Our crews inspect lock gates, dam faces and quay walls, and today they wait for divers.
We need a small tethered underwater vehicle (ROV), with its own launch frame for the quay.

1. Ten sets a year. This is a premium product: reliability counts before price.
2. It works in fresh water down to 200 m, sealed to IP68. The frame stands outdoors.
3. To enter gate slots, the vehicle stays within 1050 x 700 x 600 mm. It weighs at most 70 kg in air.
4. The frame weighs at most 60 kg and breaks down into pieces of 20 kg or less.
5. The vehicle moves ahead, sideways and vertically, turns on the spot, and holds station in a 0.5 m/s current from any level direction.
6. It grips and carries 6 kg (weight in water): flat objects up to 50 mm, and pipes of 25 to 40 mm.
7. It carries a tilting camera that sees the gripper's tips, imaging sonar, lamps fore and aft, depth and heading sensors, and a positioning beacon. Leave a place at the bow for a further 2 kg instrument.
8. It is rated at 2700 W. Our surface case gives 400 V DC, 7 A steady and 10 A at peak. The tether is 10 mm thick, with a power pair, a data pair and an earth.
9. No live 400 V contact may be exposed when a connector is parted. Thrust stops within 1 s of lost command. A leak into any dry housing raises an alarm.
10. The frame's safe working load is 1000 N. It sets the vehicle down at least 0.8 m beyond the quay edge, into water up to 1.2 m below the quay.
11. One person lifts the vehicle by hand, with a pull of at most 150 N. The load stays put when the rope is let go.
12. Frame feet bolt to ground anchors: M20, four on a 112 mm square.

## Design

**What the brief asks in numbers**

1. Water pressure at 200 m is 2.0 MPa. A 0.5 m/s current on the vehicle's side, about 0.91 x 0.5 m with a drag coefficient of 1.2, pushes with 0.5 x 1000 x 1.2 x 0.46 x 0.25 = 69 N. Each metre of the 10 mm tether adds 1.5 N. The payload pulls down with 59 N. In air the frame carries about 600 N of vehicle, inside its 1000 N.

**Floats high, weight low, water through the middle**

2. I choose an open frame. A closed hull would trap water during the lift and block the vertical jets. Two 15 mm HDPE side plates, 600 mm apart outside, hold a deck and a floor. HDPE is slightly lighter than water, so the frame costs no flotation; aluminium plate would need more foam. M6 screws go into tapped edges, and skids and rub strips take the wear.

3. Foam lies on the deck; two steel ballast bars and two trim weights lie at the floor. The vehicle therefore rights itself in pitch and roll without power.

4. The lift post stands 35 mm ahead of the middle, close to the centre of mass. HDPE alone would creep under it, so a 3 mm stainless channel spans the deck between screws 536 mm apart. Bending is 600 x 536 / 4 = 80 N m. On a section of about 1500 mm³ that is 53 MPa. The post stands off the channel's middle, so the forward flange sees about 77 MPa against a yield of about 205 MPa, which still leaves room for a snatch.

**Six thrusters with no shaft seal**

5. Two level thrusters would give only surge and yaw. Four, each 30° off the fore-and-aft line, also give sway; two more give heave and roll. I estimate 70 to 100 N each. The lower figure gives 4 x 70 x sin 30° = 140 N sideways against 69 N of drag, and 140 N vertically against 59 N of payload.

6. A sealed motor needs a rotating seal against 2 MPa. I flood the motor instead. Its 6 mm shaft runs in carbon-filled PEEK bushes that water lubricates. A 14 mm ceramic washer takes thrust: 100 N on 125 mm² is 0.8 MPa. The motor gives 0.9 N m at 3500 rpm, or 330 W at the shaft, directly to the propeller. A gearbox would add another thing to seal.

7. The potted speed controller sits in a dry aluminium pod cooled by the water. The joint to the motor is metal to metal, with two face O-rings at 23% squeeze. The nozzle is acetal, and the blade tips clear it by 1 mm. Level thrusters hang on M8 screws with disc springs, which take up what the deck shrinks in cold water.

**2.7 kW in three tubes**

8. Six controllers at 8.8 A and 2.8 A of instruments can draw 55.6 A at 48 V, or 2.67 kW. One 2000 W converter is too small, so there are two, each in its own 100 mm tube. A side peaks at 41 A x 48 V = 1970 W.

9. Each converter sits on an aluminium sled, which a spring plunger presses on the tube through a gap pad. At an assumed 7% loss, 148 W crosses 0.022 m² of pad squeezed to 0.8 mm: a rise of about 2 K if the heat spreads evenly, and under 5 K if it all stays below the converter.

10. The control tube is the weakest against collapse: 130 mm outside with a 5 mm wall. The long-tube formula gives 69 000 / 3.64 x (5 / 62.5)³ = 9.7 MPa, nearly five times the load. The bored seal seats are thinner, but the end spigots back them. Each end has two O-rings at 20% squeeze.

11. The control tube reaches to the bow, so the camera looks out through a dome. The gripper's tips lie 58° off its level axis, and 54° once it tilts down to them, inside the 65° half angle of a 130° lens. A 0.18 N m servo tilts the 14 g camera by 60° each way; no seal moves.

**A gripper that holds without power**

12. A self-locking 1500 N actuator pulls a grooved spool, which turns two jaws. Each tip gets 750 x 12 / 51 = 176 N. At a wet friction of 0.4 the pair holds 140 N against sliding out; the payload weighs 59 N. The tips' pads open to 54 mm at their rear edges, and a V behind them takes pipes.

**Reaching past the quay edge**

13. A tripod straddling the load would need a leg in the water. A single davit would put 1000 N x 1.28 m = 1.28 kN m into its post and one anchor group. Two splayed legs hinged at their feet and held by a guy work mainly in compression, and the vehicle passes between them.

14. At 35° of lean the head's pin stands 1.39 m beyond the foot hinges; the guy draws the link below it inland, so the load hangs at 1.28 m. With the feet's midpoint 0.38 m back from the edge and the frame turned 8° to it, that is 0.89 m outside. The guy then pulls (1280 + 270) N m / 1.25 m = 1.24 kN; 270 N m is the frame's own weight. The hand winch is rated at 250 kg. Each leg carries about 1.1 kN, and bought builders' props are rated at 10 kN.

15. Wound in too far, the frame would fall inland on the operator. A ball on the winch's wire stops it 2° short of upright, against the winch's own 12 mm seat. Even the full rated pull gives only 2450 x 122 / 2400 = 125 MPa there; the steel yields at 235 MPa.

16. Six rope falls cut 600 N to 100 N, or about 130 N with friction. A one-way drum brakes lowering, and a jammer holds the rope.

**Leads**

17. The half of each 400 V connector that the supply can keep live when parted has sunk contacts. Earth makes first. A braided grip takes the tether's pull to the lift post, so its plug carries none. Clips keep leads out of the thruster inlets.

**Making ten a year**

- Frame plates and foam are routed; the foam gets a coat. No moulds pay at this volume.
- Housings, pods and thruster metal are turned, and milled where needed. Open bores and simple grooves suit this.
- Brackets, guards and the launch frame's plates are laser-cut; brackets are then bent, and frame plates welded. Welded frame parts are powder-coated or galvanised.
- Bought: motors, controllers, converters, connectors, sensors, lamps, actuator, dome, props, winch and rigging.

**Assembly and service**

- Build the thrusters. Plug in each controller outside its pod's mouth, then close the pod.
- Build each electronics rack on its cap, close the tube and vacuum-test it.
- Fit bridge, post, control housing, thrusters and power housings to the deck; fit ballast, gripper and sonar to the floor.
- Join both with the side plates, plug in the leads, add floats and trim in a tank.
- Anchor the feet, hinge on the legs, bolt on the head, rig and proof-load.
- For service, unplug a housing, take out the end's three radial screws and lever it off at the pry notches. The dome end has none.

**Check against the brief**

- Volume: met; no part needs a mould. Price: not costed.
- 200 m and IP68: met by calculation for the tubes; pressure test to follow. The pods' 3 mm walls bear 2.0 x 21 / 3 = 14 MPa, and the control cap's 22 mm floor about 1.24 x 2.0 x (62 / 22)² = 20 MPa, far below the alloy's 276 MPa. Lamps, sonar, beacon and actuator are ordered for 300 m, as the connectors are.
- Vehicle size: met, about 915 x 619 x 506 mm over jaws, screw heads and float caps. The tether's slack loop stands about 0.15 m further out astern and must be tied in before entering a slot.
- Mass: met by estimate, 61 kg for the vehicle and 51 kg for the frame, or about 55 kg with its tackle and ropes. The heaviest frame piece is a leg, about 14 kg.
- Movement and current: to be tested. The ballast bars cross the vertical jets and cost some thrust. Where the current runs over all 200 m of tether, holding station side-on is missed: the vehicle bears about half of the tether's 300 N, and 69 + 150 = 219 N exceeds even 4 x 100 x sin 30° = 200 N. Stronger thrusters, or a clump weight that takes the tether's drag, must be sized.
- Gripper: force for 6 kg and the pipe sizes met by calculation. Flat objects of 41 to 50 mm are to be tested: they open the jaws by 22° to 27° each, and the tips alone push them out, since a friction of 0.4 holds only up to atan 0.4 = 22°. They must be taken further back, between the V's front flanks: these slope atan(7.5 / 13) = 30° the other way, so at 50 mm they stand within 3° of parallel and hold. Fully open, the jaws leave 52 mm there. For this the actuator uses 7 mm of its 10 mm stroke; 6.5 mm would leave just 50 mm, with no play. The vehicle does not stay level: nothing powers pitch, and 6 kg at the jaws trims the bow down about 40°. Heavy finds are better hauled up on a line from the quay, since the frame's tackle reaches only 1.5 m down. Does that suffice for the buyer, or must a vertical thruster at the bow hold the pitch, at more mass and current? Room and power for it are still to be found: the control housing lies below the deck there, and a side already peaks at 1970 W.
- Sensors and camera view: met. Two drilled bow plates take the further instrument, which needs its own trim; no wired outlet is left for it.
- Power: 2700 W met at the tether's surface end, where 7 A at 400 V gives 2.8 kW. On board the loads could take 2.67 kW, but the cap on thrust leaves them at most 54 x 48 = 2.59 kW. The supply current is met by a cap on thrust. Without it, at 7% loss and before any voltage drop in the tether, the vehicle would draw 2670 / 0.93 / 400 = 7.2 A, and 10.1 A with all six thrusters at peak. The microcontroller therefore holds the 48 V side to 54 A, and to 77 A at peak: 54 x 48 / 0.93 / 400 = 7.0 A, and 9.9 A. The tether's drop lowers both caps further; they are set with the delivered tether, for 7 and 10 A at its surface end.
- Exposed contacts: met for the supply's half, but not for the vehicle's pins, which the converters' inputs can keep charged. A 100 kΩ resistor across each input takes 1.6 W and drains it from 400 to 60 V in 0.1 x ln(400 / 60) = 0.19 s for each microfarad. How fast the converters' inputs discharge after parting is to be tested; until then the pins count as live. Lost command: met, 0.5 s, if the surface falls silent. If the bus behind the microcontroller fails, each speed controller must time out by itself; that is still to be specified.
- Leak alarm: met in the three main housings, missed in the six thruster pods. Their controllers are potted, but each pod still needs a leak probe, reported by its controller; room and an input for it are to be found. The bought lamps, sonar, beacon and actuator show no probe either; whether they count is to be asked of the buyer.
- Working load: met by calculation; proof load to follow.
- Reach: met, 0.89 m at the hook against 0.8 m. Lowering: met; the vehicle's top goes 1.45 m below the quay. Unhooking at that distance, and hooking on again: missed, since the load hook's latch is opened by hand and nobody may lean out for either. A hook that a pole both opens and hooks on from the quay is to be found and tried.
- Hand pull: about 130 N, to be tested. Holding: met by the jammer.
- Anchors: met. The winch's post needs a third group of the same anchors, 2.75 m inland of the feet.
- Outdoors: met by coating or zinc on the frame's steel, except the winch's crank, which is only blackened and must be galvanised.
- Frame kept from falling: missed. The feet have no stops of their own, so without the guy the frame can swing flat. Stops pinned into the feet once it is raised must bar a fall inland, and a second, fixed line must back up the guy; both are to be sized, the line for the jerk when the guy parts at a small lean.

**Frame, hook and charged pins bar the first launch**

The model that follows has no stops in the feet, no second line, no hook for a pole and no leak probes in the pods. These, the answer to the tether's drag, the speed controllers' own timeout and the discharge test of the 400 V inputs hold up its release.

design.py (build123d, millimetres) builds the pieces and their assembly, and ends with product, the parts list, where each made piece names the folder of its shop programs. Its other words: bodies: what moves as one, the first standing still; joins: how the copies of a body hold; joints: a tree, each at 0 in the pose drawn; after: joints that move first; holds_by: the pair that keeps a setting, or hand, or load; stops: copies that meet at the end of a range; couples: gears, screws, belts and cables; followers: pushed along until they touch; cables: drawn only; order: each copy with the way it comes from, and how far; show: about six seconds of the product at work; stands: false if it is held, hung or bolted down; mounted: what a wall, door or bench holds; slack: loose by nature, but captive; pushed: stays until it is moved on; edge: stands at a table's edge; yearly: how many are made in a year; spec: the ratings, loads, sizes and flows of such a product; drives: what moves each axis; tools: tool points with their payload. Part 1 of 5:

FILE: design.py
"""Tethered inspection ROV with its two-legged launch frame."""
import math

from build123d import *


PITCH = {2: 0.4, 3: 0.5, 4: 0.7, 5: 0.8, 6: 1, 8: 1.25, 10: 1.5, 12: 1.75, 16: 2}
CLEAR = {2: 2.4, 3: 3.4, 4: 4.5, 6: 6.6, 8: 9, 10: 11}
SIDES = (-1, 1)  # starboard, port
UP, DOWN, FORE, AFT = (0, 0, 1), (0, 0, -1), (1, 0, 0), (-1, 0, 0)
ON, UNDER = (Align.CENTER, Align.CENTER, Align.MIN), (Align.CENTER, Align.CENTER, Align.MAX)

# Frame of the vehicle
PLATE_T, INSIDE, EDGE_R = 15, 285, 3
BAND_X, BAND_Z, WAIST_Z, HANDLE_X, HANDLE_Z = 365, 298, 433, 155, 470
STRUT_X, RAIL_Z, WINDOW_X, WINDOW_Z = 340, 38, (30, 288), (98, 303)
GRIP_SLOT, SIGHT_SLOT = (255, 441, 120, 26), (218, 378, 145, 32)  # x, z, length, height
SKID_X, SKID_H, SKID_T, REBATE = (-388, 460), 72, 12, 6
STRIP_L, STRIP_H, STRIP_T = 690, 22, 6
DECK_Z, DECK_X, DECK_NOTCH = 315, (-405, 410), 130
DECK_TOP, EAR_EYE = DECK_Z + PLATE_T, (10, 22)  # a hole in each stern corner, and its inset
BOW_PLATE, BOW_PLATE_EYE, BOW_PLATE_SCREWS = (134, 82), (10, 14), (25, 85)  # length, height; hole and its inset; screws, from the bow edge
FLOOR_Z, FLOOR_X, FLOOR_WAIST, FLOOR_WINGS = 47, (-335, 460), (-190, 200), (95, 165)
FLOOR_TOP = FLOOR_Z + PLATE_T
DECK_SCREW_Z, FLOOR_SCREW_Z = DECK_Z + PLATE_T / 2, FLOOR_Z + PLATE_T / 2
STRIP_SCREWS = (-320, -228, -135, -40, 0, 40, 135, 228, 320)
SKID_SCREWS = tuple(-315 + 90 * k for k in range(9))
BRIDGE_L, BRIDGE_W, BRIDGE_H, BRIDGE_T, BRIDGE_R = 560, 156, 30, 3, 4
BRIDGE_SCREWS = [(a * 55, b * 268) for a in SIDES for b in SIDES]
POST_D, POST_H, POST_X = 24, 80, 35  # it stands within 10 of the centre of mass, so that the vehicle hangs level within 3 degrees
DOUBLER = (140, 80, 8)
BALLAST_D, BALLAST_X, BALLAST_Y, BALLAST_SCREWS, TIE_X = 38, (-215, 125), 215, (-170, 105), (-128, -114)
WEIGHT, WEIGHT_AT, WEIGHT_SCREWS = (130, 50, 20), (390, 258), (-55, 55)  # with them it floats level and 3 N light in fresh water
WEIGHT_BOLT = 15  # the starboard weight has a through bolt too, whose nut stands on the floor
BALLAST_Z = FLOOR_TOP + BALLAST_D / 2

# Floats
FLOAT_L, FLOAT_W, FLOAT_H, FLOAT_EDGE = 724, 150, 100, 5
FLOAT_Y, FLOAT_TOP, BAY = INSIDE - FLOAT_W / 2, DECK_TOP + FLOAT_H, INSIDE - FLOAT_W
WELL_D, WASH_D, HEAVE_Y = 130, 110, 215
WELL_POCKET = (95, 90, 54, 82)  # x, length, width, height of the room for the thruster's bracket
SIDE_SCREWS, SIDE_SCREW_Z = (-320, -115, 115, 320), 378
INSERT_D, INSERT_L, INSERT_SEAT = 16, 30, 16.25
ROD_X, STERN_ROD, BOW_ROD, ROD_HOLE = 260, (-312, 0), (237, 0), 15
FLOAT_GAP = 2  # room beside the cross floats for their skin, and for the deck to shrink in cold water
STERN_FLOAT, BOW_FLOAT = (-FLOAT_L / 2, -270, FLOAT_GAP - BAY, 38), (200, 274, FLOAT_GAP - BAY, BAY - FLOAT_GAP)  # x0, x1, y0, y1
PLUG_POCKET = (-285, -80, 80, 90, 86)  # x, y, length, width, height of the room for the starboard leads
TRIM_L, TRIM_H, HAND_ROOM = 200, 35, (140, 40)
CAP_D, CAP_T, CAP_BOSS = 36, 6, (14, 16)
BEACON_AT, BEACON_BASE, BEACON_SCREW = (-170, -205), (100, 62, 10), 38

# Thrusters: z runs from the nozzle's inlet to its guard
NOZZLE_L, NOZZLE_R, THROAT_R, EXIT_R, EXIT_L = 62, 61, 51, 57.5, 10
ARM_W, ARM_FILLET, INLET_R, FLUSH_NOTCH = 7, 7, 3, 6
HUB_R, HUB_L, HUB_SCREW_R = 27, 12, 23.5
BASE_D, BASE_Z, BASE_PILOT, MOTOR_SCREW_R = 38, -3, 2, 13.5  # the bearing tube's base passes through the hub, and lands metal to metal in the pod's end
FACE_CORD, FACE_RINGS, FACE_GROOVES, FACE_DEPTH = 1.5, (18, 33), ((8.5, 10.5), (16.5, 18.5)), 1.15  # screws and wires lie dry between these two O-rings, 23% squeeze
COLLAR_ROOM, FLUSH_D, POTTING_D, POTTING_Z, WIRE_HOLE = 16, 4, 8, 0, 4.5
PAD_INSERT, HUB_INSERT, INSERT_ROOM = (4, 5, 8), (3, 4, 6), 2  # heat-set inserts: thread, outside, length
PAD_X, PAD_Z, PAD_PITCH, PAD_W, PAD_L = 64, 26.5, 19, 30, 43
GUARD_R, GUARD_T, GUARD_SCREW_R, SPOKES = 57, 1.5, 54.2, 8
POD_R, POD_L, CONE_L = 21, 100, 18
POD_BORE, POD_FLOOR, CONE_SPIGOT, CONE_ROOM = 36, 7, 32, (29, 24)  # the hollow spigot holds the lead's plug and slack
POD_MOUTH, POD_MOUTH_L, POD_SCREW_Z, POD_CORD, POD_GROOVE = 37, 7, 4, 2, (10, 12.65)  # the O-ring passes the screw holes untouched, and seals behind them
FLANGE_TOP, STATOR_Z, STATOR_L, POST_TOP, BELL_TOP, BELL_R = 17, 20, 18, 38.5, 47, 20
SHAFT_D, SHAFT_Z, BUSH_D, PROP_SCREW_R, PROP_PITCH = 6, 0.5, 8, 9, 90
THRUST_D, BUSH_FLANGE, THRUST_T, VENT_D, VENT_R = 14, 1.5, 1, 5, 12.5
VECTOR, LEVEL_Z = 30, 226
SPACER_L, SPACER_T, SPACER_PITCH, PAD_SINK, SPACER_SINK = 70, 25, 50, (8, 12), (31, 7.5)
STERN_GUARD, BOW_GUARD, HEAVE_Z = (-303, 152), (205, 215), 358
BRACKET_T, BRACKET_W, BRACKET_FOOT, BRACKET_BOLTS = 5, 44, 70, ((90, 124), 12)

# Pressure housings: measured from the outer face of the cap that carries the penetrators
WALL, LIP, SPIGOT, CAP_PLATE, SEAL_CORD, GROOVES, GROOVE_W, LOCK_AT = 5, 10, 26, 22, 3, (12, 19), 4, 5
RELIEF, RELIEF_L = 0.8, 9  # the tube's mouth is wider, so that the O-rings pass its screw holes untouched
SEAT_CUT = 1.5  # bored off each side of the raw tube, whose bore may stray by 0.95
EARTH_L, EARTH_CUT, EARTH_GROOVE, EARTH_ROOM, EARTH_COIL = 7, 0.75, (28, 31), 2, 2.4  # on the dry side of its O-rings, a contact spring on each end of a power housing bears on a bare land in the tube
PROBE = (3, 12, 6)  # a leak probe, at the lowest point of each housing's cap
PRY_D, PRY_W, PRY_DEPTH = 40, 3, 2.5  # notches for two screwdrivers, which lever an end off its O-rings
POWER_D, POWER_L, POWER_X, POWER_Y, POWER_Z, NOSE_L = 100, 385, -235, 80, 370, 37
POWER_PORTS, POWER_PORT_R = 7, 29
BANDS, BAND_W, BAND_T, SEAT_W = (-165, 95), 20, 0.8, 60
SLED_X, SLED_W, SLED_TOP, SLED_SCREWS = (47, 360), 64, -25, (53, 66)
HEAT_PAD_T, HEAT_GAP, SLED_POST_X, SLED_POST_D, SLED_POST_H = 1, 0.8, 348, 22, 57
STRAP_FOOT, STRAP_H, STRAP_T, STRAP_W, RACK_SCREW = 50, 40, 10, 14, 7
CONVERTER_X, CONVERTER, CONVERTER_HOLES = 256, (117, 61, 13), (106.7, 50.8)  # full-brick module
FUSE_X, FUSE_BLOCK, FUSE_TERMINAL = 326, (14, 60, 18), 17
POWER_BOARD_X, POWER_BOARD, POWER_BOARD_HOLES = 132, (112, 62), (102, 50.8)
BOARD_T = 1.6
CONTROL_D, CONTROL_L, CONTROL_X, CONTROL_Z = 130, 470, -140, 205
CONTROL_PORTS, CONTROL_PORT_R = 10, 42
DOME_R, DOME_T, DOME_RIM, RING_R, RING_SCREW_R, DOME_GROOVE = 52, 5, 63, 74, 68.5, (54.5, 58.5, 2.4)
TRAY_T, TRAY_R, TRAY_Z, TRAY_W, TRAY_NECK, TRAY_X = 2, 2.5, -24, 96, 36, (90, 436)
GUIDE_X, GUIDE_T, GUIDE_PLAY, GUIDE_SCREW = 447, 10, 0.5, 14
FORK_W, FORK_X, FORK_TOP, TILT_X, TRAY_END = 50, (457, 497), 11, 482, 475  # the tray's floor ends behind the tilt axis, out of the camera's view
CONTROL_BOARD_X, CONTROL_BOARD, CONTROL_BOARD_HOLES = 160, (130, 92), (120, 82)
MODEM_X, SWITCH_X, COMPUTER_X, MODULE_HOLES, SWITCH_HOLES = 262, 322, 386, (58, 49), (38, 38)
POWER_PLUGS = {"bow": (-22, 20), "stern": (-22, 0), "heave": (-22, -20), "link": (-45, 8), "data": (-45, -12), "leak": (-39, -25), "supply": (44, 10)}  # on the power board
CONTROL_PLUGS = {"port link": (-52, 11), "starboard link": (-52, -11), "leak": (-57, -29), "port lamp": (-44, 39), "sonar": (-27, 39), "depth": (-10, 39), "starboard lamp": (-44, -39), "stern lamp": (-27, -39),
                 "beacon": (-10, -39), "gripper": (7, -39), "servo": (40, -39), "switch": (58, -27), "modem": (58, -12), "computer": (58, 12)}  # on the control board
SERVO_HOLES, SERVO_WINDOW, HORN_L, HORN_T, HORN_TOP = (-19.2, 8.6), (-5.3, 23.3, 12.7), 12, 2.5, 13.8
CRADLES, CRADLE_T, CRADLE_BOLT_Y, CRADLE_SCREW_Y, EAR_H, LANE = (-105, 180), 20, 82, 30, 30, (100, 272)

# Lamps, sonar, gripper
LAMP_Z, LAMP_SCREWS = 272, (8, 28)
LAMPS = ((-400, -215, 180), (400, -200, 0), (400, 200, 0))  # x, y, heading
THRUSTER_LEAD, LEAD, LAMP_LEAD, WIRE, PHASE = 7.5, 6, 5, 3, 1.6
CLIP_W, CLIP_T, CLIP_BEND, CLIP_HOLE, CLIP_SCREW, CLIP_END = 10, 1.2, 1, 4.4, 8, 13  # screw and end count from the lead's side
LAMP_RISE, BOW_LANE, STERN_LANE, STERN_LAMP_LANE = 302, 101, 150, -195  # where the leads run under the deck, clear of the thrusters' inlets
CLIPS = {LAMP_LEAD: [*[(LAMP_RISE, s * 160, 0) for s in SIDES], (-245, LAMPS[0][1], -90), (STERN_LAMP_LANE, -180, 0)],
         THRUSTER_LEAD: [(x, s * y, s * 90) for x, y in ((345, BOW_LANE), (-145, STERN_LANE)) for s in SIDES]}  # x, y, and the heading of the screw
SONAR_AT, SONAR, SONAR_PIVOT, SONAR_INDEX, YOKE_T, YOKE_L, YOKE_PLAY = (392, 212), (122, 125, 62), 58, 26, 3, 84, 0.25
GRIPPER_AT, ACTUATOR_D, ACTUATOR_L, NOSE_BLOCK = (426, -218, 132), 36, 170, (30, 28, 14)
JAW_PIVOT, JAW_T, JAW_L, TAIL_Y, TAIL_D, CHEEK_T = (24, 20), 13, 58, 8, 8, 3
JAW_PAD, JAW_VEE = (12, JAW_T, 2), (31, 13, 7.5)  # the V's middle, half width and depth
CHEEK_SCREWS, TAIL_BACK, JAW_OPEN = [(-22, -9), (-8, 9)], 3, 7
SHUT, STROKE = -2, 5  # the rod's places with the jaws shut and wide open
STAND, STAND_FOOT, STAND_BOLT, STAND_PITCH, STAND_PILOT = (30, 25), (48, 8), 34, 22, (8, 4)  # the gripper's post: its section, its foot, and that foot's bolt; the actuator's screws and pilot

# Launch frame: its own origin lies midway between the foot pins
SITE, SITE_TURN, PIN_Z, HALF_SPAN, LEAN, SPLAY = (95, 30), 8, 102, 820, 11.2, 17
FOOT_W, FOOT_T, FOOT_HOLES = 160, 10, 112
FORK_R, FORK_T, CORE_T, CORE_TOP, PIN_D = 25, 12, 20, 60, 16
TONGUE_W, TONGUE_T = 48, 15
HOME_LEAN, BALL_D = 2, 80  # the winch can't wind it so far: at this lean a ball on its wire lands on the winch's own seat
END_W, END_T, END_HOLES, ADAPTER_T, ADAPTER_AT = 110, 6, 80, 10, 33
LEG_L, OUTER_D, OUTER_BORE, INNER_D, TUBE_WALL = 2412, 54, 49, 46, 3
FLARE_D, FLARE_L = 48.5, 8  # the inner tube's flared foot catches under the sleeve
OUTER_AT, SLEEVE_AT, NUT_AT, INNER_AT = ADAPTER_AT + ADAPTER_T + END_T, 1305, 1310, 830  # 300 of the inner tube stay in at its last hole
SLEEVE_L, PROP_THREAD, PROP_THREAD_PITCH, SLEEVE_PLAIN = 150, 56, 4, 15
NUT_D, NUT_L, NUT_THREAD_L, NUT_RIM = 66, 153, 66, (1.5, 8)
HOLE_PITCH, PIN_HOLE, PIN_WIRE, NUT_TURN, HOLE_TURN = 100, 13, 12, 45, {-1: 225, 1: 190}
FIRST_HOLE = NUT_AT + NUT_L + PIN_WIRE - PIN_HOLE / 2 - 3 * HOLE_PITCH - INNER_AT
PIN_HOLES = [FIRST_HOLE + HOLE_PITCH * k for k in range(11)]
HANDLE_WIRE, HANDLE_SPAN, HANDLE_OUT, HANDLE_R = 10, 100, 32, 15
PIN_PATH = ((56, 115, 18), (30, 90, 18), (80, 115, 31))  # straight, then a bend and its radius; the last hooks round the tube, so that the pin is captive
PIN_TIP, PIN_OUT, PIN_HOME = -32, 61, 3.5  # it slides until its first or its last bend meets the tube
HEAD_T, HEAD_X, HEAD_HALF, HEAD_TWIST = 10, (-54, 142), 135, 30  # each prop's top plate is turned so far about its leg
HEAD_NOTCH, HEAD_HORN = (22, 45), (72, 134, 142)  # the notch's depth and half width; x at which a fore corner leaves the side, and its point
HEAD_WINDOWS = ((-32, 6, 44, 100, 16), (62, 130, 58, 112, 18))  # x0, x1, y0, y1, corner radius
WEB_X, WEB_T, WEB_Y = 20, 8, (45, 110)
LUG_X, LUG_T, LUG_DROP, LUG_R = 82, 12, 24, 15
LEG_SIN, LEG_COS = math.sin(math.radians(SPLAY)), math.cos(math.radians(SPLAY))
HEAD_Z = (LEG_L + HEAD_T - (HALF_SPAN - HEAD_HALF) * LEG_SIN) / LEG_COS  # the plate's side edges lie on the two seats
ANCHOR_X, ANCHOR_H, ANCHOR_BOX, WINCH_SEAT = -2750, 450, 60, (161, 100, 12)  # the frame lies down short of it
FAIRLEAD_X, FAIRLEAD_H, FAIRLEAD_R, FAIRLEAD_AT, FAIRLEAD = 96, 190, 22, (13, 128), (52, 56)  # the seat's upright leg: its outer face, height and bend, and its window for the wire
ROPE_D, GUY_D, SHEAVE_R, SHEAVE_PITCH, BLOCK_DROP = 7, 8, 22, 11, 72
BRAKE_L, BRAKE_DROP, BRAKE_R, BRAKE_W, BRAKE_BACK, BRAKE_TURNS = 190, 109, 31, 62, -10, 3.5
BRAKE_NECK, BRAKE_PLATE, BRAKE_KNOB = (20, 25, 68), 10, (18, 12)  # its swivel: radius and ends; the back plate; the freewheel's cap: radius and height
TACKLE_TURN = 45  # brake and blocks stand turned so far on their swivel eyes
SWIVEL_L, SWIVEL_R, SWIVEL_EYE, SWIVEL_PIN, SWIVEL_HALF = 74, (29, 22), (19, 6), 12, 25  # radii of its top and its foot; radii of its eye and of that eye's wire
LINK_L, LINK_WIRE, LINK_R, LINK_TURN, LINK_TILT = 84, 15, 22, 36, 11
SHACKLE_L, SHACKLE_W, SHACKLE_PIN = 46, 20, 10
SHACKLE_HALF = SHACKLE_W / 2 + SHACKLE_PIN


def at(origin, way, across=None):
    """The place whose z axis points the given way."""
    return Plane(origin, x_dir=across, z_dir=way).location


def grid(pitches, centre=(0, 0)):
    return [(centre[0] + a * pitches[0] / 2, centre[1] + b * pitches[1] / 2) for a in SIDES for b in SIDES]


def ring(radius, count, start=0):
    return [(radius * math.cos(math.radians(a)), radius * math.sin(math.radians(a))) for a in (start + 360 * k / count for k in range(count))]


def level(points, z, way=UP):
    """Places on a level face that looks the given way."""
    return [at((x, y, z), way, FORE) for x, y in points]


def outline(corners, plane=Plane.XY):
    """A sketch through corners (u, v) or (u, v, radius)."""
    points = [c[:2] for c in corners]
    turning = sum(a[0] * b[1] - b[0] * a[1] for a, b in zip(points, points[1:] + points[:1]))
    with BuildSketch(plane) as sketch:
        Polygon(*(points if turning > 0 else points[::-1]), align=None)
        for u, v, radius in (c for c in corners if len(c) == 3):
            fillet(sketch.vertices().sort_by_distance((u, v, 0))[0], radius)
    return sketch.sketch


def mirrored(half, axis):
    """Corners of a whole outline from those of one half."""
    return half + [((-c[0], *c[1:]) if axis == "u" else (c[0], -c[1], *c[2:])) for c in half[::-1]]


def profile(corners):
    """The half section (radius, z) of a turned piece."""
    return outline(corners, Plane.XZ)


def holes(spots, d, depth):
    with Locations(*spots):
        Cylinder(d / 2, depth, align=UNDER, mode=Mode.SUBTRACT)


def tapped(spots, d, depth):
    """Blind tapped holes, drilled two pitches deeper than the thread."""
    holes(spots, d, depth)
    holes(spots, d - PITCH[d], depth + 2 * PITCH[d])


def slot(x0, x1, y0, y1, radius):
    with Locations(((x0 + x1) / 2, (y0 + y1) / 2)):
        RectangleRounded(abs(x1 - x0), abs(y1 - y0), radius, mode=Mode.SUBTRACT)


# ---------------------------------------------------------------- frame of the vehicle

PLATE_HOLES = [(x, DECK_SCREW_Z) for x in STRIP_SCREWS] + [(x, FLOOR_SCREW_Z) for x in SKID_SCREWS[:-1]]


def make_side_plate():
    with BuildPart() as plate:
        with BuildSketch():
            add(outline(mirrored([(STRUT_X, RAIL_Z, 6), (STRUT_X, BAND_Z, 8), (BAND_X, BAND_Z, 14), (BAND_X, HANDLE_Z, 14), (HANDLE_X, HANDLE_Z, 14), (HANDLE_X, WAIST_Z, 8)], "u")))
            for s in SIDES:
                slot(s * WINDOW_X[0], s * WINDOW_X[1], *WINDOW_Z, 12)
                for (x, z, length, height), radius in ((GRIP_SLOT, 12), (SIGHT_SLOT, 9)):
                    with Locations((s * x, z)):
                        RectangleRounded(length, height, radius, mode=Mode.SUBTRACT)
        extrude(amount=PLATE_T)
        fillet(plate.edges().group_by(Axis.Z)[-1], EDGE_R)
        with Locations((0, SKID_H / 2, PLATE_T)):
            Box(2 * BAND_X, SKID_H, REBATE, align=UNDER, mode=Mode.SUBTRACT)  # the skid's seat
        holes(level(PLATE_HOLES, PLATE_T), CLEAR[6], PLATE_T)
        holes(level([(x, SIDE_SCREW_Z) for x in SIDE_SCREWS], PLATE_T), CLEAR[8], PLATE_T)
    return plate.part


def make_skid():
    with BuildPart() as skid:
        extrude(outline([(SKID_X[0] + 20, 0, 15), (SKID_X[1], 0, 55), (SKID_X[1], SKID_H, 6), (SKID_X[0], SKID_H, 6), (SKID_X[0], 20, 15)]), SKID_T)
        holes(level([(x, FLOOR_SCREW_Z) for x in SKID_SCREWS], SKID_T), CLEAR[6], SKID_T)
    return skid.part


def make_rub_strip():
    with BuildPart() as strip:
        with BuildSketch():
            SlotOverall(STRIP_L, STRIP_H)
        extrude(amount=STRIP_T)
        holes(level([(x, 0) for x in STRIP_SCREWS], STRIP_T), CLEAR[6], STRIP_T)
    return strip.part


def level_thruster(guard, side, toe):
    """A level thruster hangs by its pad, guard aft; toe is 1 where the pod points outboard."""
    turn = math.radians(side * toe * VECTOR)
    ahead = Vector(math.cos(turn), math.sin(turn), 0)
    return at(Vector(guard[0], side * guard[1], LEVEL_Z) + ahead * NOZZLE_L, -ahead, UP)


THRUSTERS = {(end, side): spot for side in SIDES for end, spot in (("stern", level_thruster(STERN_GUARD, side, 1)), ("bow", level_thruster(BOW_GUARD, side, -1)), ("heave", Pos(0, side * HEAVE_Y, HEAVE_Z)))}
PAD_HOLES = [at((PAD_X, y, z), FORE) for y, z in grid((PAD_PITCH, PAD_PITCH), (0, PAD_Z))]
SPACER_AT, SPACER_HOLES = at((PAD_X, 0, PAD_Z), FORE, UP), level([(s * SPACER_PITCH / 2, 0) for s in SIDES], SPACER_T)
DECK_SPACER_HOLES = [tuple((spot * SPACER_AT * hole).position)[:2] for (end, _), spot in THRUSTERS.items() if end != "heave" for hole in SPACER_HOLES]
DECK_LAMP_HOLES = [(x - math.copysign(back, x), y) for x, y, _ in LAMPS for back in LAMP_SCREWS]
DECK_SPARE_HOLES = [(x, -y) for x, y in DECK_LAMP_HOLES if x < 0]  # two screws fill the seat for a second stern lamp
DECK_EAR_HOLES = [(DECK_X[0] + EAR_EYE[1], s * (INSIDE - EAR_EYE[1])) for s in SIDES]
DECK_CRADLE_HOLES = [(x, s * CRADLE_SCREW_Y) for x in CRADLES for s in SIDES]
BRACKET_HOLES = [(x - PAD_X, s * BRACKET_BOLTS[1]) for x in BRACKET_BOLTS[0] for s in SIDES]
DECK_BRACKET_HOLES = [(PAD_X + x, s * HEAVE_Y + y) for s in SIDES for x, y in BRACKET_HOLES]
CLIP_AT = {d: [Location((x, y, DECK_Z), (0, 0, heading)) * Rot(180, 0, 0) for x, y, heading in spots] for d, spots in CLIPS.items()}
DECK_CLIP_HOLES = [tuple((spot * Pos(d / 2 + CLIP_SCREW, 0, 0)).position)[:2] for d, spots in CLIP_AT.items() for spot in spots]
BOW_PLATE_Y = BAY - 1 - PLATE_T / 2
DECK_BOW_HOLES = [(DECK_X[1] - back, s * BOW_PLATE_Y) for s in SIDES for back in BOW_PLATE_SCREWS]
RODS = [(a * ROD_X, b * FLOAT_Y) for a in SIDES for b in SIDES] + [STERN_ROD, BOW_ROD]
DECK_EDGE_HOLES = [at((x, s * INSIDE, PLATE_T / 2), (0, s, 0)) for s in SIDES for x in STRIP_SCREWS]
EDGE_THREAD = 16


def make_deck():
    with BuildPart() as deck:
        with BuildSketch():
            add(outline(mirrored([(DECK_X[1], INSIDE, 15), (DECK_X[0], INSIDE, 15), (DECK_X[0], DECK_NOTCH, 15), (-FLOAT_L / 2, DECK_NOTCH, 15)], "v")))
            for s in SIDES:
                near, far = POWER_Y - SEAT_W / 2, POWER_Y + SEAT_W / 2  # the power housing lies on these two edges
                step = POWER_X - 5  # aft of it the leads drop through
                corners = [(-325, 38, 8), (step, 38, 6), (step, near, 4), (192, near, 8), (192, far, 8), (step, far, 4), (step, BAY - 2, 8), (-325, BAY - 2, 8)]
                add(outline([(x, s * y, radius) for x, y, radius in corners]), mode=Mode.SUBTRACT)
                with Locations((0, s * HEAVE_Y)):
                    Circle(WASH_D / 2, mode=Mode.SUBTRACT)
                with Locations(*[(x, s * POWER_Y + k * (POWER_D / 2 + 4)) for x in BANDS for k in SIDES]):
                    SlotCenterToCenter(BAND_W + 2, 8, mode=Mode.SUBTRACT)
        extrude(amount=PLATE_T)
        for points, d in (([(POST_X, 0)], POST_D + 1), (DECK_LAMP_HOLES, CLEAR[4]), (DECK_CRADLE_HOLES + DECK_BRACKET_HOLES + DECK_BOW_HOLES, CLEAR[6]), (DECK_SPACER_HOLES, CLEAR[8]),
                          (DECK_EAR_HOLES, EAR_EYE[0]), (DECK_CLIP_HOLES + DECK_SPARE_HOLES, 4), (BRIDGE_SCREWS, 6), (RODS, 8)):
            holes(level(points, PLATE_T), d, PLATE_T)
        holes(level(DECK_SPACER_HOLES, PLATE_T), *SPACER_SINK)
        tapped(DECK_EDGE_HOLES, 6, EDGE_THREAD)
    return deck.part


BOW_PLATE_HOLES, BOW_PLATE_THREAD = [at((-back, 0, PLATE_T / 2), (0, -1, 0)) for back in BOW_PLATE_SCREWS], 22


def make_bow_plate():
    """Two stand on the deck beside the long floats; an instrument can be hung between their holes."""
    (length, height), (eye, inset) = BOW_PLATE, BOW_PLATE_EYE
    with BuildPart() as plate:
        extrude(outline([(-length, 0), (0, 0), (0, height, 4), (-length, height, 4)]), PLATE_T)
        holes([Pos(-inset, height - inset, PLATE_T)], eye, PLATE_T)
        tapped(BOW_PLATE_HOLES, 6, BOW_PLATE_THREAD)
    return plate.part


FLOOR_EAR = INSIDE + PLATE_T - REBATE
FLOOR_EDGE_HOLES = [at((x, s * INSIDE, PLATE_T / 2), (0, s, 0)) for s in SIDES for x in SKID_SCREWS[:-1]]
FLOOR_EAR_HOLES, EAR_THREAD = [at((SKID_SCREWS[-1], s * FLOOR_EAR, PLATE_T / 2), (0, s, 0)) for s in SIDES], 25
FLOOR_BALLAST_HOLES = [(x, s * BALLAST_Y) for s in SIDES for x in BALLAST_SCREWS]
FLOOR_STAND_HOLES = [(GRIPPER_AT[0] - ACTUATOR_L + x, GRIPPER_AT[1]) for x in (-STAND[0] / 2, STAND_BOLT)]
FLOOR_WEIGHT_HOLES = [(WEIGHT_AT[0] + x, s * WEIGHT_AT[1]) for x in WEIGHT_SCREWS for s in SIDES]
FLOOR_BOLT_HOLES = [(WEIGHT_AT[0] + WEIGHT_BOLT, -WEIGHT_AT[1])]
YOKE_HOLES = [(s * 22, 0) for s in SIDES]
FLOOR_SONAR_HOLES = [(SONAR_AT[0] + x, SONAR_AT[1]) for x, _ in YOKE_HOLES]


def make_floor():
    with BuildPart() as floor:
        with BuildSketch():
            add(outline(mirrored([(FLOOR_WAIST[1], FLOOR_WINGS[1], 25), (FLOOR_X[1], FLOOR_WINGS[1], 25), (FLOOR_X[1], FLOOR_EAR, 6), (STRUT_X + 9, FLOOR_EAR, 2), (STRUT_X + 5, INSIDE, 6),
                                  (FLOOR_X[0], INSIDE, 25), (FLOOR_X[0], FLOOR_WINGS[0], 20), (FLOOR_WAIST[0], FLOOR_WINGS[0], 25)], "v")))
            slot(-120, 130, -100, 100, 25)
            for s in SIDES:
                slot(-140, 70, s * 150, s * 255, 25)  # lets the heave thruster's wash through
                with Locations((-232, s * 177)):
                    SlotOverall(90, 20, mode=Mode.SUBTRACT)
                with Locations((-270, s * 230)):
                    SlotOverall(48, 14, rotation=90, mode=Mode.SUBTRACT)
                with Locations((-310, s * 126), (-310, s * 208)):
                    Circle(8, mode=Mode.SUBTRACT)
                with Locations((CRADLES[1], s * CRADLE_BOLT_Y)):
                    Circle(7, mode=Mode.SUBTRACT)  # lets a driver reach the control housing's bow clamp
        extrude(amount=PLATE_T)
        holes(level(FLOOR_BALLAST_HOLES + FLOOR_STAND_HOLES + FLOOR_BOLT_HOLES, PLATE_T), CLEAR[6], PLATE_T)
        holes(level(FLOOR_SONAR_HOLES + FLOOR_WEIGHT_HOLES, PLATE_T), 6, PLATE_T)
        tapped(FLOOR_EDGE_HOLES, 6, EDGE_THREAD)
        tapped(FLOOR_EAR_HOLES, 6, EAR_THREAD)
    return floor.part


def channel(width, height, t, radius, plane):
    """The section of a bent U: its back lies on v = 0, and its legs rise, or hang if height is negative."""
    back = math.copysign(t, height)
    return outline(mirrored([(width / 2, 0, radius + t), (width / 2, height), (width / 2 - t, height), (width / 2 - t, back, radius)], "u"), plane)


def angle(foot, height, t, radius, plane):
    """The section of a bent L with its heel at the origin."""
    return outline([(0, 0, radius + t), (foot, 0), (foot, t), (t, t, radius), (t, height), (0, height)], plane)


def make_lift_bridge():
    with BuildPart() as bridge:
        extrude(channel(BRIDGE_W, -BRIDGE_H, BRIDGE_T, BRIDGE_R, Plane.XZ), BRIDGE_L / 2, both=True)
        holes(level([(0, s * HEAVE_Y) for s in SIDES], 0), WASH_D, BRIDGE_T)
        holes(level(BRIDGE_SCREWS, 0), CLEAR[6], BRIDGE_T)
        holes(level([(POST_X, 0)], 0), CLEAR[10], BRIDGE_T)
    return bridge.part


def make_bridge_doubler():  # welded under the web, it takes the post's pull and moment to both flanges
    with BuildPart() as doubler:
        with BuildSketch():
            RectangleRounded(*DOUBLER[:2], 6)
        extrude(amount=DOUBLER[2])
        holes(level([(POST_X, 0)], DOUBLER[2]), CLEAR[10], DOUBLER[2])
    return doubler.part


POST_THREAD = 24


def make_lift_post():
    with BuildPart() as post:
        Cylinder(POST_D / 2, POST_H, align=ON)
        chamfer(post.edges().filter_by(GeomType.CIRCLE), 1)
        tapped([Pos(0, 0, POST_H), at((0, 0, 0), DOWN)], 10, POST_THREAD)
    return post.part


BALLAST_HOLES, BALLAST_THREAD = [at((x, 0, -BALLAST_D / 2), DOWN) for x in BALLAST_SCREWS], 22


def make_ballast_bar():
    with BuildPart() as bar:
        with BuildSketch(Plane.YZ.offset(BALLAST_X[0])):
            Circle(BALLAST_D / 2)
        extrude(amount=BALLAST_X[1] - BALLAST_X[0])
        tapped(BALLAST_HOLES, 6, BALLAST_THREAD)
    return bar.part


WEIGHT_HOLES = level([(x, 0) for x in (*WEIGHT_SCREWS, WEIGHT_BOLT)], 0)


def make_trim_weight():
    with BuildPart() as weight:
        Box(*WEIGHT, align=UNDER)
        holes(WEIGHT_HOLES, CLEAR[6], WEIGHT[2])
    return weight.part


# ---------------------------------------------------------------- floats

def float_inserts(side):
    """Seats of the bonded inserts in a long float, whose origin lies under its middle."""
    spots = [at((x, side * FLOAT_W / 2, SIDE_SCREW_Z - DECK_TOP), (0, side, 0)) for x in SIDE_SCREWS]
    return spots + (level([(BEACON_AT[0] + s * BEACON_SCREW, BEACON_AT[1] + FLOAT_Y) for s in SIDES], FLOAT_H) if side < 0 else [])


def foam_block(x0, x1, y0, y1, height):
    with BuildPart() as block:
        with BuildSketch():
            with Locations(((x0 + x1) / 2, (y0 + y1) / 2)):
                RectangleRounded(x1 - x0, y1 - y0, FLOAT_EDGE + 2)
        extrude(amount=height)
        chamfer(block.edges().group_by(Axis.Z)[-1], FLOAT_EDGE)
    return block.part


def make_float(side):
    well = side * (HEAVE_Y - FLOAT_Y)
    with BuildPart() as long_float:
        add(foam_block(-FLOAT_L / 2, FLOAT_L / 2, -FLOAT_W / 2, FLOAT_W / 2, FLOAT_H))
        holes(level([(0, well)], FLOAT_H), WELL_D, FLOAT_H)
        holes(level([(s * ROD_X, 0) for s in SIDES], FLOAT_H), ROD_HOLE, FLOAT_H)
        with BuildSketch():
            with Locations((WELL_POCKET[0], well)):
                RectangleRounded(*WELL_POCKET[1:3], 10)
        extrude(amount=WELL_POCKET[3], mode=Mode.SUBTRACT)
        holes(float_inserts(side), INSERT_SEAT, INSERT_L)
    return long_float.part


def make_stern_float():
    with BuildPart() as block:
        add(foam_block(*STERN_FLOAT, FLOAT_H))
        holes(level([STERN_ROD], FLOAT_H), ROD_HOLE, FLOAT_H)
        with BuildSketch():
            with Locations(PLUG_POCKET[:2]):
                RectangleRounded(*PLUG_POCKET[2:4], 10)
        extrude(amount=PLUG_POCKET[4], mode=Mode.SUBTRACT)
    return block.part


def make_bow_float():
    with BuildPart() as block:
        add(foam_block(*BOW_FLOAT, FLOAT_H))
        holes(level([BOW_ROD], FLOAT_H), ROD_HOLE, FLOAT_H)
    return block.part


def make_trim_block():
    """The notch on its port side leaves room for the fingers behind the bow handle."""
    x, y, corner = TRIM_L / 2, FLOAT_W / 2, FLOAT_EDGE + 2
    with BuildPart() as block:
        extrude(outline(mirrored([(x, -y, corner), (x, y, corner), (HAND_ROOM[0] / 2, y, corner), (HAND_ROOM[0] / 2, y - HAND_ROOM[1], 12)], "u")), TRIM_H)
        chamfer(block.edges().group_by(Axis.Z)[0] + block.edges().group_by(Axis.Z)[-1], FLOAT_EDGE)
        holes(level([(0, 0)], TRIM_H), ROD_HOLE, TRIM_H)
    return block.part


CAP_THREAD, CAP_KEY = 13, (8, 4)  # across flats and depth of its socket


def make_float_cap():
    r, low = CAP_BOSS[0] / 2, -CAP_BOSS[1]
    with BuildPart() as cap:
        revolve(profile([(0, low), (r - 1, low), (r, low + 1), (r, 0), (CAP_D / 2, 0), (CAP_D / 2, CAP_T - 2), (CAP_D / 2 - 2, CAP_T), (0, CAP_T)]), Axis.Z)
        tapped([at((0, 0, low), DOWN)], 8, CAP_THREAD)
        add(key_socket(CAP_T, *CAP_KEY), mode=Mode.SUBTRACT)
    return cap.part


def make_float_insert():
    with BuildPart() as insert:
        Cylinder(INSERT_D / 2, INSERT_L, align=UNDER)
        chamfer(insert.edges().filter_by(GeomType.CIRCLE), 0.5)
        holes([Pos()], 8, INSERT_L)
    return insert.part


BEACON_HOLES, BEACON_SINK = [(0, s * 15) for s in SIDES], (9, 4)


def make_beacon_base():
    length, width, t = BEACON_BASE
    with BuildPart() as base:
        with BuildSketch():
            RectangleRounded(length, width, 14)
        extrude(amount=t)
        holes(level([(s * BEACON_SCREW, 0) for s in SIDES], t), CLEAR[8], t)
        holes(level(BEACON_HOLES, t), CLEAR[4], t)
        holes(level(BEACON_HOLES, 0, DOWN), *BEACON_SINK)
    return base.part


# ---------------------------------------------------------------- thruster

MOTOR_SCREWS, LEAD_HOLE, HUB_SCREWS = ring(MOTOR_SCREW_R, 3, 30), [(0, MOTOR_SCREW_R)], ring(HUB_SCREW_R, 4, 45)
GUARD_SCREWS, GUARD_PILOT, PROP_SCREWS = ring(GUARD_SCREW_R, 4, 45), (2.4, 10), ring(PROP_SCREW_R, 2)
VENTS = ring(VENT_R, 2, 90)  # through bell and hub: air leaves, and water flows past the thrust face
BUSH_Z, STATOR_BORE, MOTOR_THREAD, COLLAR_D, COLLAR_L = HUB_L - 3, 12, 11, 14, 6
COLLAR_Z = BUSH_Z - BUSH_FLANGE - 0.1 - THRUST_T - COLLAR_L  # 3.4 clear of the pod


def flush_holes(radius):
    """Water flows past the collar through them, and a key reaches its screw."""
    return [at((x, y, COLLAR_Z + COLLAR_L / 2), (x, y, 0)) for x, y in ring(radius, 2)]


def nozzle_section(radius):
    """As it is turned, with this radius left where the pad is milled."""
    bore = BASE_D / 2 + 0.25
    return profile([(bore, 0), (radius, 0), (radius, PAD_L), (NOZZLE_R, PAD_L), (EXIT_R, NOZZLE_L - EXIT_L), (EXIT_R, NOZZLE_L), (THROAT_R, NOZZLE_L), (THROAT_R, HUB_L), (bore, HUB_L)])


def make_nozzle():
    corner = math.hypot(PAD_X, PAD_W / 2)
    x, y = ring(NOZZLE_R, 1, math.degrees(math.atan2(PAD_W / 2, PAD_X) + math.acos(NOZZLE_R / corner)))[0]  # the pad's flanks run out here
    with BuildPart() as nozzle:
        revolve(nozzle_section(corner + 1), Axis.Z)
        with BuildSketch():
            Circle(NOZZLE_R)
            add(outline(mirrored([(PAD_X, PAD_W / 2), (x, y)], "v")))
        extrude(amount=NOZZLE_L, mode=Mode.INTERSECT)
        with BuildSketch() as windows:
            Circle(THROAT_R)
            Circle(HUB_R, mode=Mode.SUBTRACT)
            for turn in (45, -45):
                Rectangle(2 * NOZZLE_R, ARM_W, rotation=turn, mode=Mode.SUBTRACT)  # arms
            fillet([v for v in windows.vertices() if abs(v.Y) > ARM_W], ARM_FILLET)
        extrude(amount=HUB_L, mode=Mode.SUBTRACT)
        inlet = nozzle.faces().sort_by(Axis.Z)[0]
        fillet([edge for wire in inlet.inner_wires() if len(wire.edges()) > 1 for edge in wire.edges()], INLET_R)
        for spots, (_, d, length) in ((PAD_HOLES, PAD_INSERT), (level(HUB_SCREWS, HUB_L), HUB_INSERT)):
            holes(spots, d, length + INSERT_ROOM)
        holes(level(GUARD_SCREWS, NOZZLE_L), *GUARD_PILOT)
        with BuildSketch():
            SlotCenterToCenter(2 * HUB_R + FLUSH_NOTCH, FLUSH_NOTCH)
        extrude(amount=FLUSH_NOTCH, mode=Mode.SUBTRACT)
    return nozzle.part


def make_bearing_tube():
    base, post = BASE_D / 2 - 0.04, STATOR_BORE / 2 - 0.02
    with BuildPart() as tube:
        revolve(profile([(0, BASE_Z), (base - 0.3, BASE_Z), (base, BASE_Z + 0.3), (base, HUB_L), (HUB_R, HUB_L), (HUB_R, FLANGE_TOP), (post + 2, FLANGE_TOP),
                         (post + 2, STATOR_Z), (post, STATOR_Z), (post, POST_TOP - 0.5), (post - 0.5, POST_TOP), (0, POST_TOP)]), Axis.Z)
        holes([Pos(0, 0, POST_TOP)], BUSH_D, POST_TOP)
        holes([at((0, 0, BASE_Z), DOWN)], COLLAR_ROOM, BUSH_Z - BASE_Z)
        holes(flush_holes(base), FLUSH_D, base)
        tapped(level(MOTOR_SCREWS, BASE_Z, DOWN), 3, MOTOR_THREAD)
        holes(level(HUB_SCREWS, FLANGE_TOP), CLEAR[3], FLANGE_TOP - HUB_L)
        holes(level(LEAD_HOLE, FLANGE_TOP), POTTING_D, FLANGE_TOP - POTTING_Z)  # the water presses the potting on this well's floor
        holes(level(LEAD_HOLE, FLANGE_TOP), WIRE_HOLE, FLANGE_TOP - BASE_Z)
    return tube.part


SHAFT_RUN, SHAFT_PRESS, PRESS_Z = SHAFT_D - 0.05, SHAFT_D + 0.02, POST_TOP + BUSH_FLANGE + 0.2 + THRUST_T
SHAFT_HEAD, CENTRE_D = (9, 1.5), 2
SHAFT_GROOVE, GROOVE_ROOT = [COLLAR_Z + COLLAR_L / 2 + s * 1.6 for s in SIDES], 5.2


def make_thruster_shaft():  # its head and the groove for the collar's screw carry the thrust astern
    run, press, root, (low, high) = SHAFT_RUN / 2, SHAFT_PRESS / 2, GROOVE_ROOT / 2, SHAFT_GROOVE
    head, top = SHAFT_HEAD[0] / 2, BELL_TOP + SHAFT_HEAD[1]
    with BuildPart() as shaft:
        revolve(profile([(0, SHAFT_Z + CENTRE_D / 2 * math.sqrt(3)), (CENTRE_D / 2, SHAFT_Z), (run - 0.3, SHAFT_Z), (run, SHAFT_Z + 0.3), (run, low), (root, low), (root, high), (run, high), (run, PRESS_Z), (press, PRESS_Z),
                         (press, BELL_TOP), (head, BELL_TOP), (head, top - 0.3), (head - 0.3, top), (0, top)]), Axis.Z)
    return shaft.part


COLLAR_SCREW = at((COLLAR_D / 2, 0, COLLAR_L / 2), FORE)


def make_shaft_collar():
    with BuildPart() as collar:
        Cylinder(COLLAR_D / 2, COLLAR_L, align=ON)
        chamfer(collar.edges().filter_by(GeomType.CIRCLE), 0.3)
        holes([Pos(0, 0, COLLAR_L)], SHAFT_D, COLLAR_L)
        holes([COLLAR_SCREW], 3, COLLAR_D / 2)
    return collar.part


BLADE = ((18, 21, 4.6), (30, 32, 3.8), (42, 36, 2.9), (52, 25, 2))  # radius, chord, thickness
BLADES, BLADE_Z, BLADE_EDGE, BLADE_ROOT, TIP_R = 3, 35, 0.6, 2.2, THROAT_R - 1
BOSS_R, BOSS_BORE, BOSS_Z, BOSS_EDGE = BELL_R + 4, BELL_R + 0.1, (21, BELL_TOP + 4), 3  # it slips over the motor's bell
BOSS_RECESS = (10, SHAFT_HEAD[1] + 0.3)


def boss_section(*disc):
    """disc: the corners of what is left on it for the blades."""
    (low, high), r, top = BOSS_Z, BOSS_RECESS[0] / 2, BELL_TOP + BOSS_RECESS[1]
    return profile([(0, top), (r, top), (r, BELL_TOP), (BOSS_BORE, BELL_TOP), (BOSS_BORE, low + 0.5), (BOSS_BORE + 0.5, low), (BOSS_R, low), *disc, (BOSS_R, high, BOSS_EDGE), (0, high)])


def make_propeller(hand):
    """hand is 1 for a right-hand screw and -1 for a left-hand one."""
    sections = []
    for radius, chord, thick in BLADE:
        twist, half = hand * math.degrees(math.atan2(PROP_PITCH, 2 * math.pi * radius)), chord / 2 - BLADE_EDGE
        with BuildSketch(Plane.YZ.offset(radius) * Location((0, BLADE_Z), twist)) as section:  # a lens, which pulls alike ahead and astern
            with BuildLine():
                for s in SIDES:
                    ThreePointArc((-half, 0), (0, s * (thick / 2 - BLADE_EDGE)), (half, 0))
            make_face()
            offset(amount=BLADE_EDGE)
        sections.append(section.sketch)
    with BuildPart() as blade:
        loft(sections)
        Cylinder(TIP_R, NOZZLE_L, rotation=(0, 0, 180), align=ON, mode=Mode.INTERSECT)
        Cylinder(BOSS_BORE + 1, NOZZLE_L, rotation=(0, 0, 180), align=ON, mode=Mode.SUBTRACT)
    with BuildPart() as propeller:
        revolve(Rot(0, 0, 180) * boss_section(), Axis.Z)
        with PolarLocations(0, BLADES):
            add(blade.part)
        fillet([edge for edge in propeller.edges().filter_by(GeomType.BSPLINE) if math.hypot((edge @ 0.5).X, (edge @ 0.5).Y) < BOSS_R + 1], BLADE_ROOT)
        holes(level(PROP_SCREWS, BOSS_Z[1]), CLEAR[3], 4)
        holes(level(VENTS, BOSS_Z[1]), VENT_D, 4)
    return propeller.part


def make_guard():
    with BuildPart() as guard:
        with BuildSketch():
            Circle(GUARD_R)
            Circle(THROAT_R - 1, mode=Mode.SUBTRACT)
            Circle(11)
            with PolarLocations(THROAT_R / 2 + 2, SPOKES):
                Rectangle(THROAT_R - 2, 4)
        extrude(amount=GUARD_T)
        holes(level(GUARD_SCREWS, GUARD_T), 3, GUARD_T)
    return guard.part


DRIVER_L, CONE_THREAD = 38, 7
CONE_NOTCH = 3  # the speed controller's two keys lie in it
CONE_GLAND, CONE_TIP_R = 16, 13  # the thread and the seat of the lead's gland
DRIVER_Z = CONE_SPIGOT + DRIVER_L - POD_L
POD_SHOULDER = (17, DRIVER_Z + 0.2)  # the speed controller lies between it and the cone
POD_RIM, POD_INSIDE = BASE_Z + BASE_PILOT, BASE_Z - POD_FLOOR
CONE_LAND, CONE_ROOT = POD_MOUTH / 2 - 0.05, POD_BORE / 2 - 0.8 * POD_CORD  # 20% squeeze


def cone_screws(radius, z):
    return [at((0, s * radius, z + POD_SCREW_Z), (0, s, 0)) for s in SIDES]

def make_driver_pod():
    r, mouth, pilot, (step, z) = POD_BORE / 2, POD_MOUTH / 2, BASE_D / 2, POD_SHOULDER
    with BuildPart() as pod:
        revolve(profile([(0, BASE_Z), (pilot, BASE_Z), (pilot, POD_RIM - 0.3), (pilot + 0.3, POD_RIM), (POD_R - 0.5, POD_RIM), (POD_R, POD_RIM - 0.5), (POD_R, -POD_L),
                         (mouth + 0.5, -POD_L), (mouth, 0.5 - POD_L), (mouth, POD_MOUTH_L - POD_L), (r, POD_MOUTH_L + 1.5 - POD_L),
                         (r, z), (step, z), (step, POD_INSIDE), (0, POD_INSIDE)]), Axis.Z)
        with BuildSketch(Plane.XY.offset(BASE_Z)):
            for inner, outer in FACE_GROOVES[::-1]:
                Circle(outer)
                Circle(inner, mode=Mode.SUBTRACT)
        extrude(amount=-FACE_DEPTH, mode=Mode.SUBTRACT)
        holes(cone_screws(POD_R, -POD_L), CLEAR[3], POD_R - r + 1)
        holes(level(MOTOR_SCREWS, BASE_Z), CLEAR[3], POD_FLOOR)
        holes(level(LEAD_HOLE, BASE_Z), WIRE_HOLE, POD_FLOOR)
    return pod.part


def make_nose_cone():
    r, (low, high), step = POD_BORE / 2 - 0.05, POD_GROOVE, POD_MOUTH_L - 0.5
    with BuildPart() as cone:
        revolve(profile([(0, CONE_SPIGOT), (r - 0.5, CONE_SPIGOT), (r, CONE_SPIGOT - 0.5), (r, high), (CONE_ROOT, high), (CONE_ROOT, low), (r, low), (r, step), (CONE_LAND, step), (CONE_LAND, 0),
                         (POD_R, 0), (POD_R, -9, 14), (CONE_TIP_R, -CONE_L), (0, -CONE_L)]), Axis.Z)
        holes([Pos(0, 0, CONE_SPIGOT)], *CONE_ROOM)
        with Locations((0, 0, CONE_SPIGOT)):
            Box(CONE_NOTCH, POD_BORE, CONE_NOTCH, align=UNDER, mode=Mode.SUBTRACT)
        holes([Pos(0, 0, CONE_SPIGOT)], CONE_GLAND, CONE_SPIGOT + CONE_L)
        tapped(cone_screws(CONE_LAND, 0), 3, CONE_THREAD)
    return cone.part


SPACER_PAD_HOLES = level(grid((PAD_PITCH, PAD_PITCH)), SPACER_T)


def make_thruster_spacer():  # it is screwed on the nozzle's inserts, and hangs from the deck by two sprung M8 screws
    with BuildPart() as spacer:
        Box(SPACER_L, PAD_W + 2, SPACER_T, align=ON)
        holes(SPACER_PAD_HOLES, CLEAR[4], SPACER_T)
        holes(SPACER_PAD_HOLES, *PAD_SINK)
        holes(SPACER_HOLES, 8, SPACER_T)
    return spacer.part


BRACKET_PAD_Z = HEAVE_Z + PAD_Z - DECK_TOP
BRACKET_H, BRACKET_R = BRACKET_PAD_Z + 19, 6


def make_thruster_bracket():
    with BuildPart() as bracket:
        extrude(angle(BRACKET_FOOT, BRACKET_H, BRACKET_T, BRACKET_R, Plane.XZ), BRACKET_W / 2, both=True)
        holes([at((BRACKET_T, y, z), FORE) for y, z in grid((PAD_PITCH, PAD_PITCH), (0, BRACKET_PAD_Z))], CLEAR[4], BRACKET_T)
        holes(level(BRACKET_HOLES, BRACKET_T), CLEAR[6], BRACKET_T)
    return bracket.part


# ---------------------------------------------------------------- pressure housings

LOCK_THREAD, RACK_THREAD = 9, 12


def seal_bore(d):
    return d - 2 * WALL + 2 * SEAT_CUT


def lock_spots(radius, z):
    """The three radial screws that keep an end in its tube."""
    return [at((x, y, z), (x, y, 0)) for x, y in ring(radius, 3, 60)]


def pry_notches(d):
    holes(level(ring(d / 2 - PRY_DEPTH + PRY_D / 2, 2, 90), LIP), PRY_D, PRY_W)


def groove_root(d):
    return seal_bore(d) / 2 - 0.8 * SEAL_CORD  # 20% squeeze


EARTH_LAND = POWER_D / 2 - WALL + EARTH_CUT  # it is narrower than the seal seat, which the spring passes untouched
EARTH_ROOT = EARTH_LAND - EARTH_ROOM


def spigot(d):
    """Corners of a spigot with its two O-ring grooves, from the shoulder at z = LIP to its end. In a power housing it goes on as a pilot for the earth spring."""
    def groove(r, root, low, high):
        return [(r, LIP + low), (root, LIP + low), (root, LIP + high), (r, LIP + high)]

    r, end, pilot = seal_bore(d) / 2 - 0.05, LIP + SPIGOT, EARTH_LAND - 0.15
    land, step = r + RELIEF - 0.05, LIP + RELIEF_L - 0.5
    tip = [(pilot, end), *groove(pilot, EARTH_ROOT, *EARTH_GROOVE), (pilot, end + EARTH_L - 0.5), (pilot - 0.5, end + EARTH_L)] if d == POWER_D else [(r - 1, end)]
    return [(land, LIP), (land, step), (r, step), *[c for z in GROOVES for c in groove(r, groove_root(d), z, z + GROOVE_W)], (r, end - 1), *tip]


def spigot_end(d):
    return spigot(d)[-1][1]


def recess(d):
    return d / 2 - 13


def tube_section(d, length):
    bore, seat = d / 2 - WALL, seal_bore(d) / 2
    end = [(seat + RELIEF + 0.5, 0), (seat + RELIEF, 0.5), (seat + RELIEF, RELIEF_L), (seat, RELIEF_L + 2.5), (seat, SPIGOT + 0.5)]
    end += [(EARTH_LAND, SPIGOT + 2), (EARTH_LAND, SPIGOT + EARTH_L + 1), (bore, SPIGOT + EARTH_L + 2.5)] if d == POWER_D else [(bore, SPIGOT + 3.5)]
    return [(d / 2, 0), *end, *[(r, length - z) for r, z in end[::-1]], (d / 2, length)]


def make_housing_tube(d, length):
    with BuildPart() as tube:
        revolve(profile(tube_section(d, length)), Axis.Z)
        holes(lock_spots(d / 2, LOCK_AT) + lock_spots(d / 2, length - LOCK_AT), CLEAR[4], WALL + 1)
    return tube.part


POWER_PORT_AT, CONTROL_PORT_AT = ring(POWER_PORT_R, POWER_PORTS), ring(CONTROL_PORT_R, CONTROL_PORTS, 18)
POWER_RACK_HOLES, CONTROL_RACK_HOLES = [(s * RACK_SCREW, 0) for s in SIDES], [(0, s * RACK_SCREW) for s in SIDES]
EARTH_HOLE = (-2, 14)


def cap_section(d):
    return [(0, 0), (d / 2 - 1, 0), (d / 2, 1), (d / 2, LIP), *spigot(d), (recess(d), spigot_end(d)), (recess(d), CAP_PLATE), (0, CAP_PLATE)]


def make_port_cap(d, ports, rack_holes, tether_port=False):
    with BuildPart() as cap:
        revolve(profile(cap_section(d)), Axis.Z)
        holes(level(ports, CAP_PLATE), 10, CAP_PLATE)
        if tether_port:
            holes(level(ports[:1], CAP_PLATE), 16, CAP_PLATE)
        tapped(level(rack_holes, CAP_PLATE), 4, RACK_THREAD)
        tapped(lock_spots(spigot(d)[0][0], LIP + LOCK_AT), 4, LOCK_THREAD)
        pry_notches(d)
    return cap.part


NOSE_TIP, NOSE_BORE = LIP - NOSE_L, (64, 4)


def nose_section():
    r, (bore, floor) = POWER_D / 2, NOSE_BORE
    return [(0, NOSE_TIP), (r, NOSE_TIP, NOSE_L - 3), (r, LIP), *spigot(POWER_D), (bore / 2, spigot_end(POWER_D)), (bore / 2, -floor), (0, -floor)]


def make_power_nose():
    with BuildPart() as nose:
        revolve(profile(nose_section()), Axis.Z)
        tapped(lock_spots(spigot(POWER_D)[0][0], LIP + LOCK_AT), 4, LOCK_THREAD)
        pry_notches(POWER_D)
    return nose.part


RING_SCREWS = ring(RING_SCREW_R, 6, 30)


def flange_section():
    return [(DOME_R - 3, 0), (RING_R - 0.5, 0), (RING_R, 0.5), (RING_R, LIP), *spigot(CONTROL_D), (DOME_R - 3, LIP + SPIGOT)]


def make_dome_flange():
    with BuildPart() as flange:
        revolve(profile(flange_section()), Axis.Z)
        with BuildSketch():
            Circle(DOME_GROOVE[1])
            Circle(DOME_GROOVE[0], mode=Mode.SUBTRACT)
        extrude(amount=DOME_GROOVE[2], mode=Mode.SUBTRACT)
        holes(level(RING_SCREWS, LIP), 4, LIP)
        tapped(lock_spots(spigot(CONTROL_D)[0][0], LIP + LOCK_AT), 4, LOCK_THREAD)
    return flange.part


RING_SECTION = [(DOME_RIM + 0.3, 0), (RING_R, 0), (RING_R, LIP - 1), (RING_R - 1, LIP), (DOME_R + DOME_T + 1, LIP), (DOME_R + DOME_T + 1, DOME_T), (DOME_RIM + 0.3, DOME_T)]


def make_dome_ring():
    with BuildPart() as dome_ring:
        revolve(profile(RING_SECTION), Axis.Z)
        holes(level(RING_SCREWS, LIP), CLEAR[4], LIP)
    return dome_ring.part


SLED_R = POWER_D / 2 - WALL - HEAT_GAP
FUSE_HOLES = [(0, s * CONVERTER_HOLES[1] / 2) for s in SIDES]
SLED_HOLES = grid(CONVERTER_HOLES, (CONVERTER_X, 0)) + grid(POWER_BOARD_HOLES, (POWER_BOARD_X, 0)) + [(FUSE_X, y) for _, y in FUSE_HOLES]


def make_heat_sled():  # a plunger presses it on the tube's wall
    with BuildPart() as sled:
        with BuildSketch(Plane.YZ.offset(SLED_X[0])):
            Circle(SLED_R)
            with Locations((0, SLED_TOP)):
                Rectangle(SLED_W, SLED_R, align=(Align.CENTER, Align.MAX), mode=Mode.INTERSECT)
        extrude(amount=SLED_X[1] - SLED_X[0])
        holes(level(SLED_HOLES, SLED_TOP), 3, SLED_R)
        tapped(level([(x, 0) for x in SLED_SCREWS], SLED_TOP), 4, RACK_THREAD)
        tapped([Pos(SLED_POST_X, 0, SLED_TOP)], 6, RACK_THREAD)
    return sled.part


SLED_POST_FLOOR, PLUNGER_THREAD = 6, 28
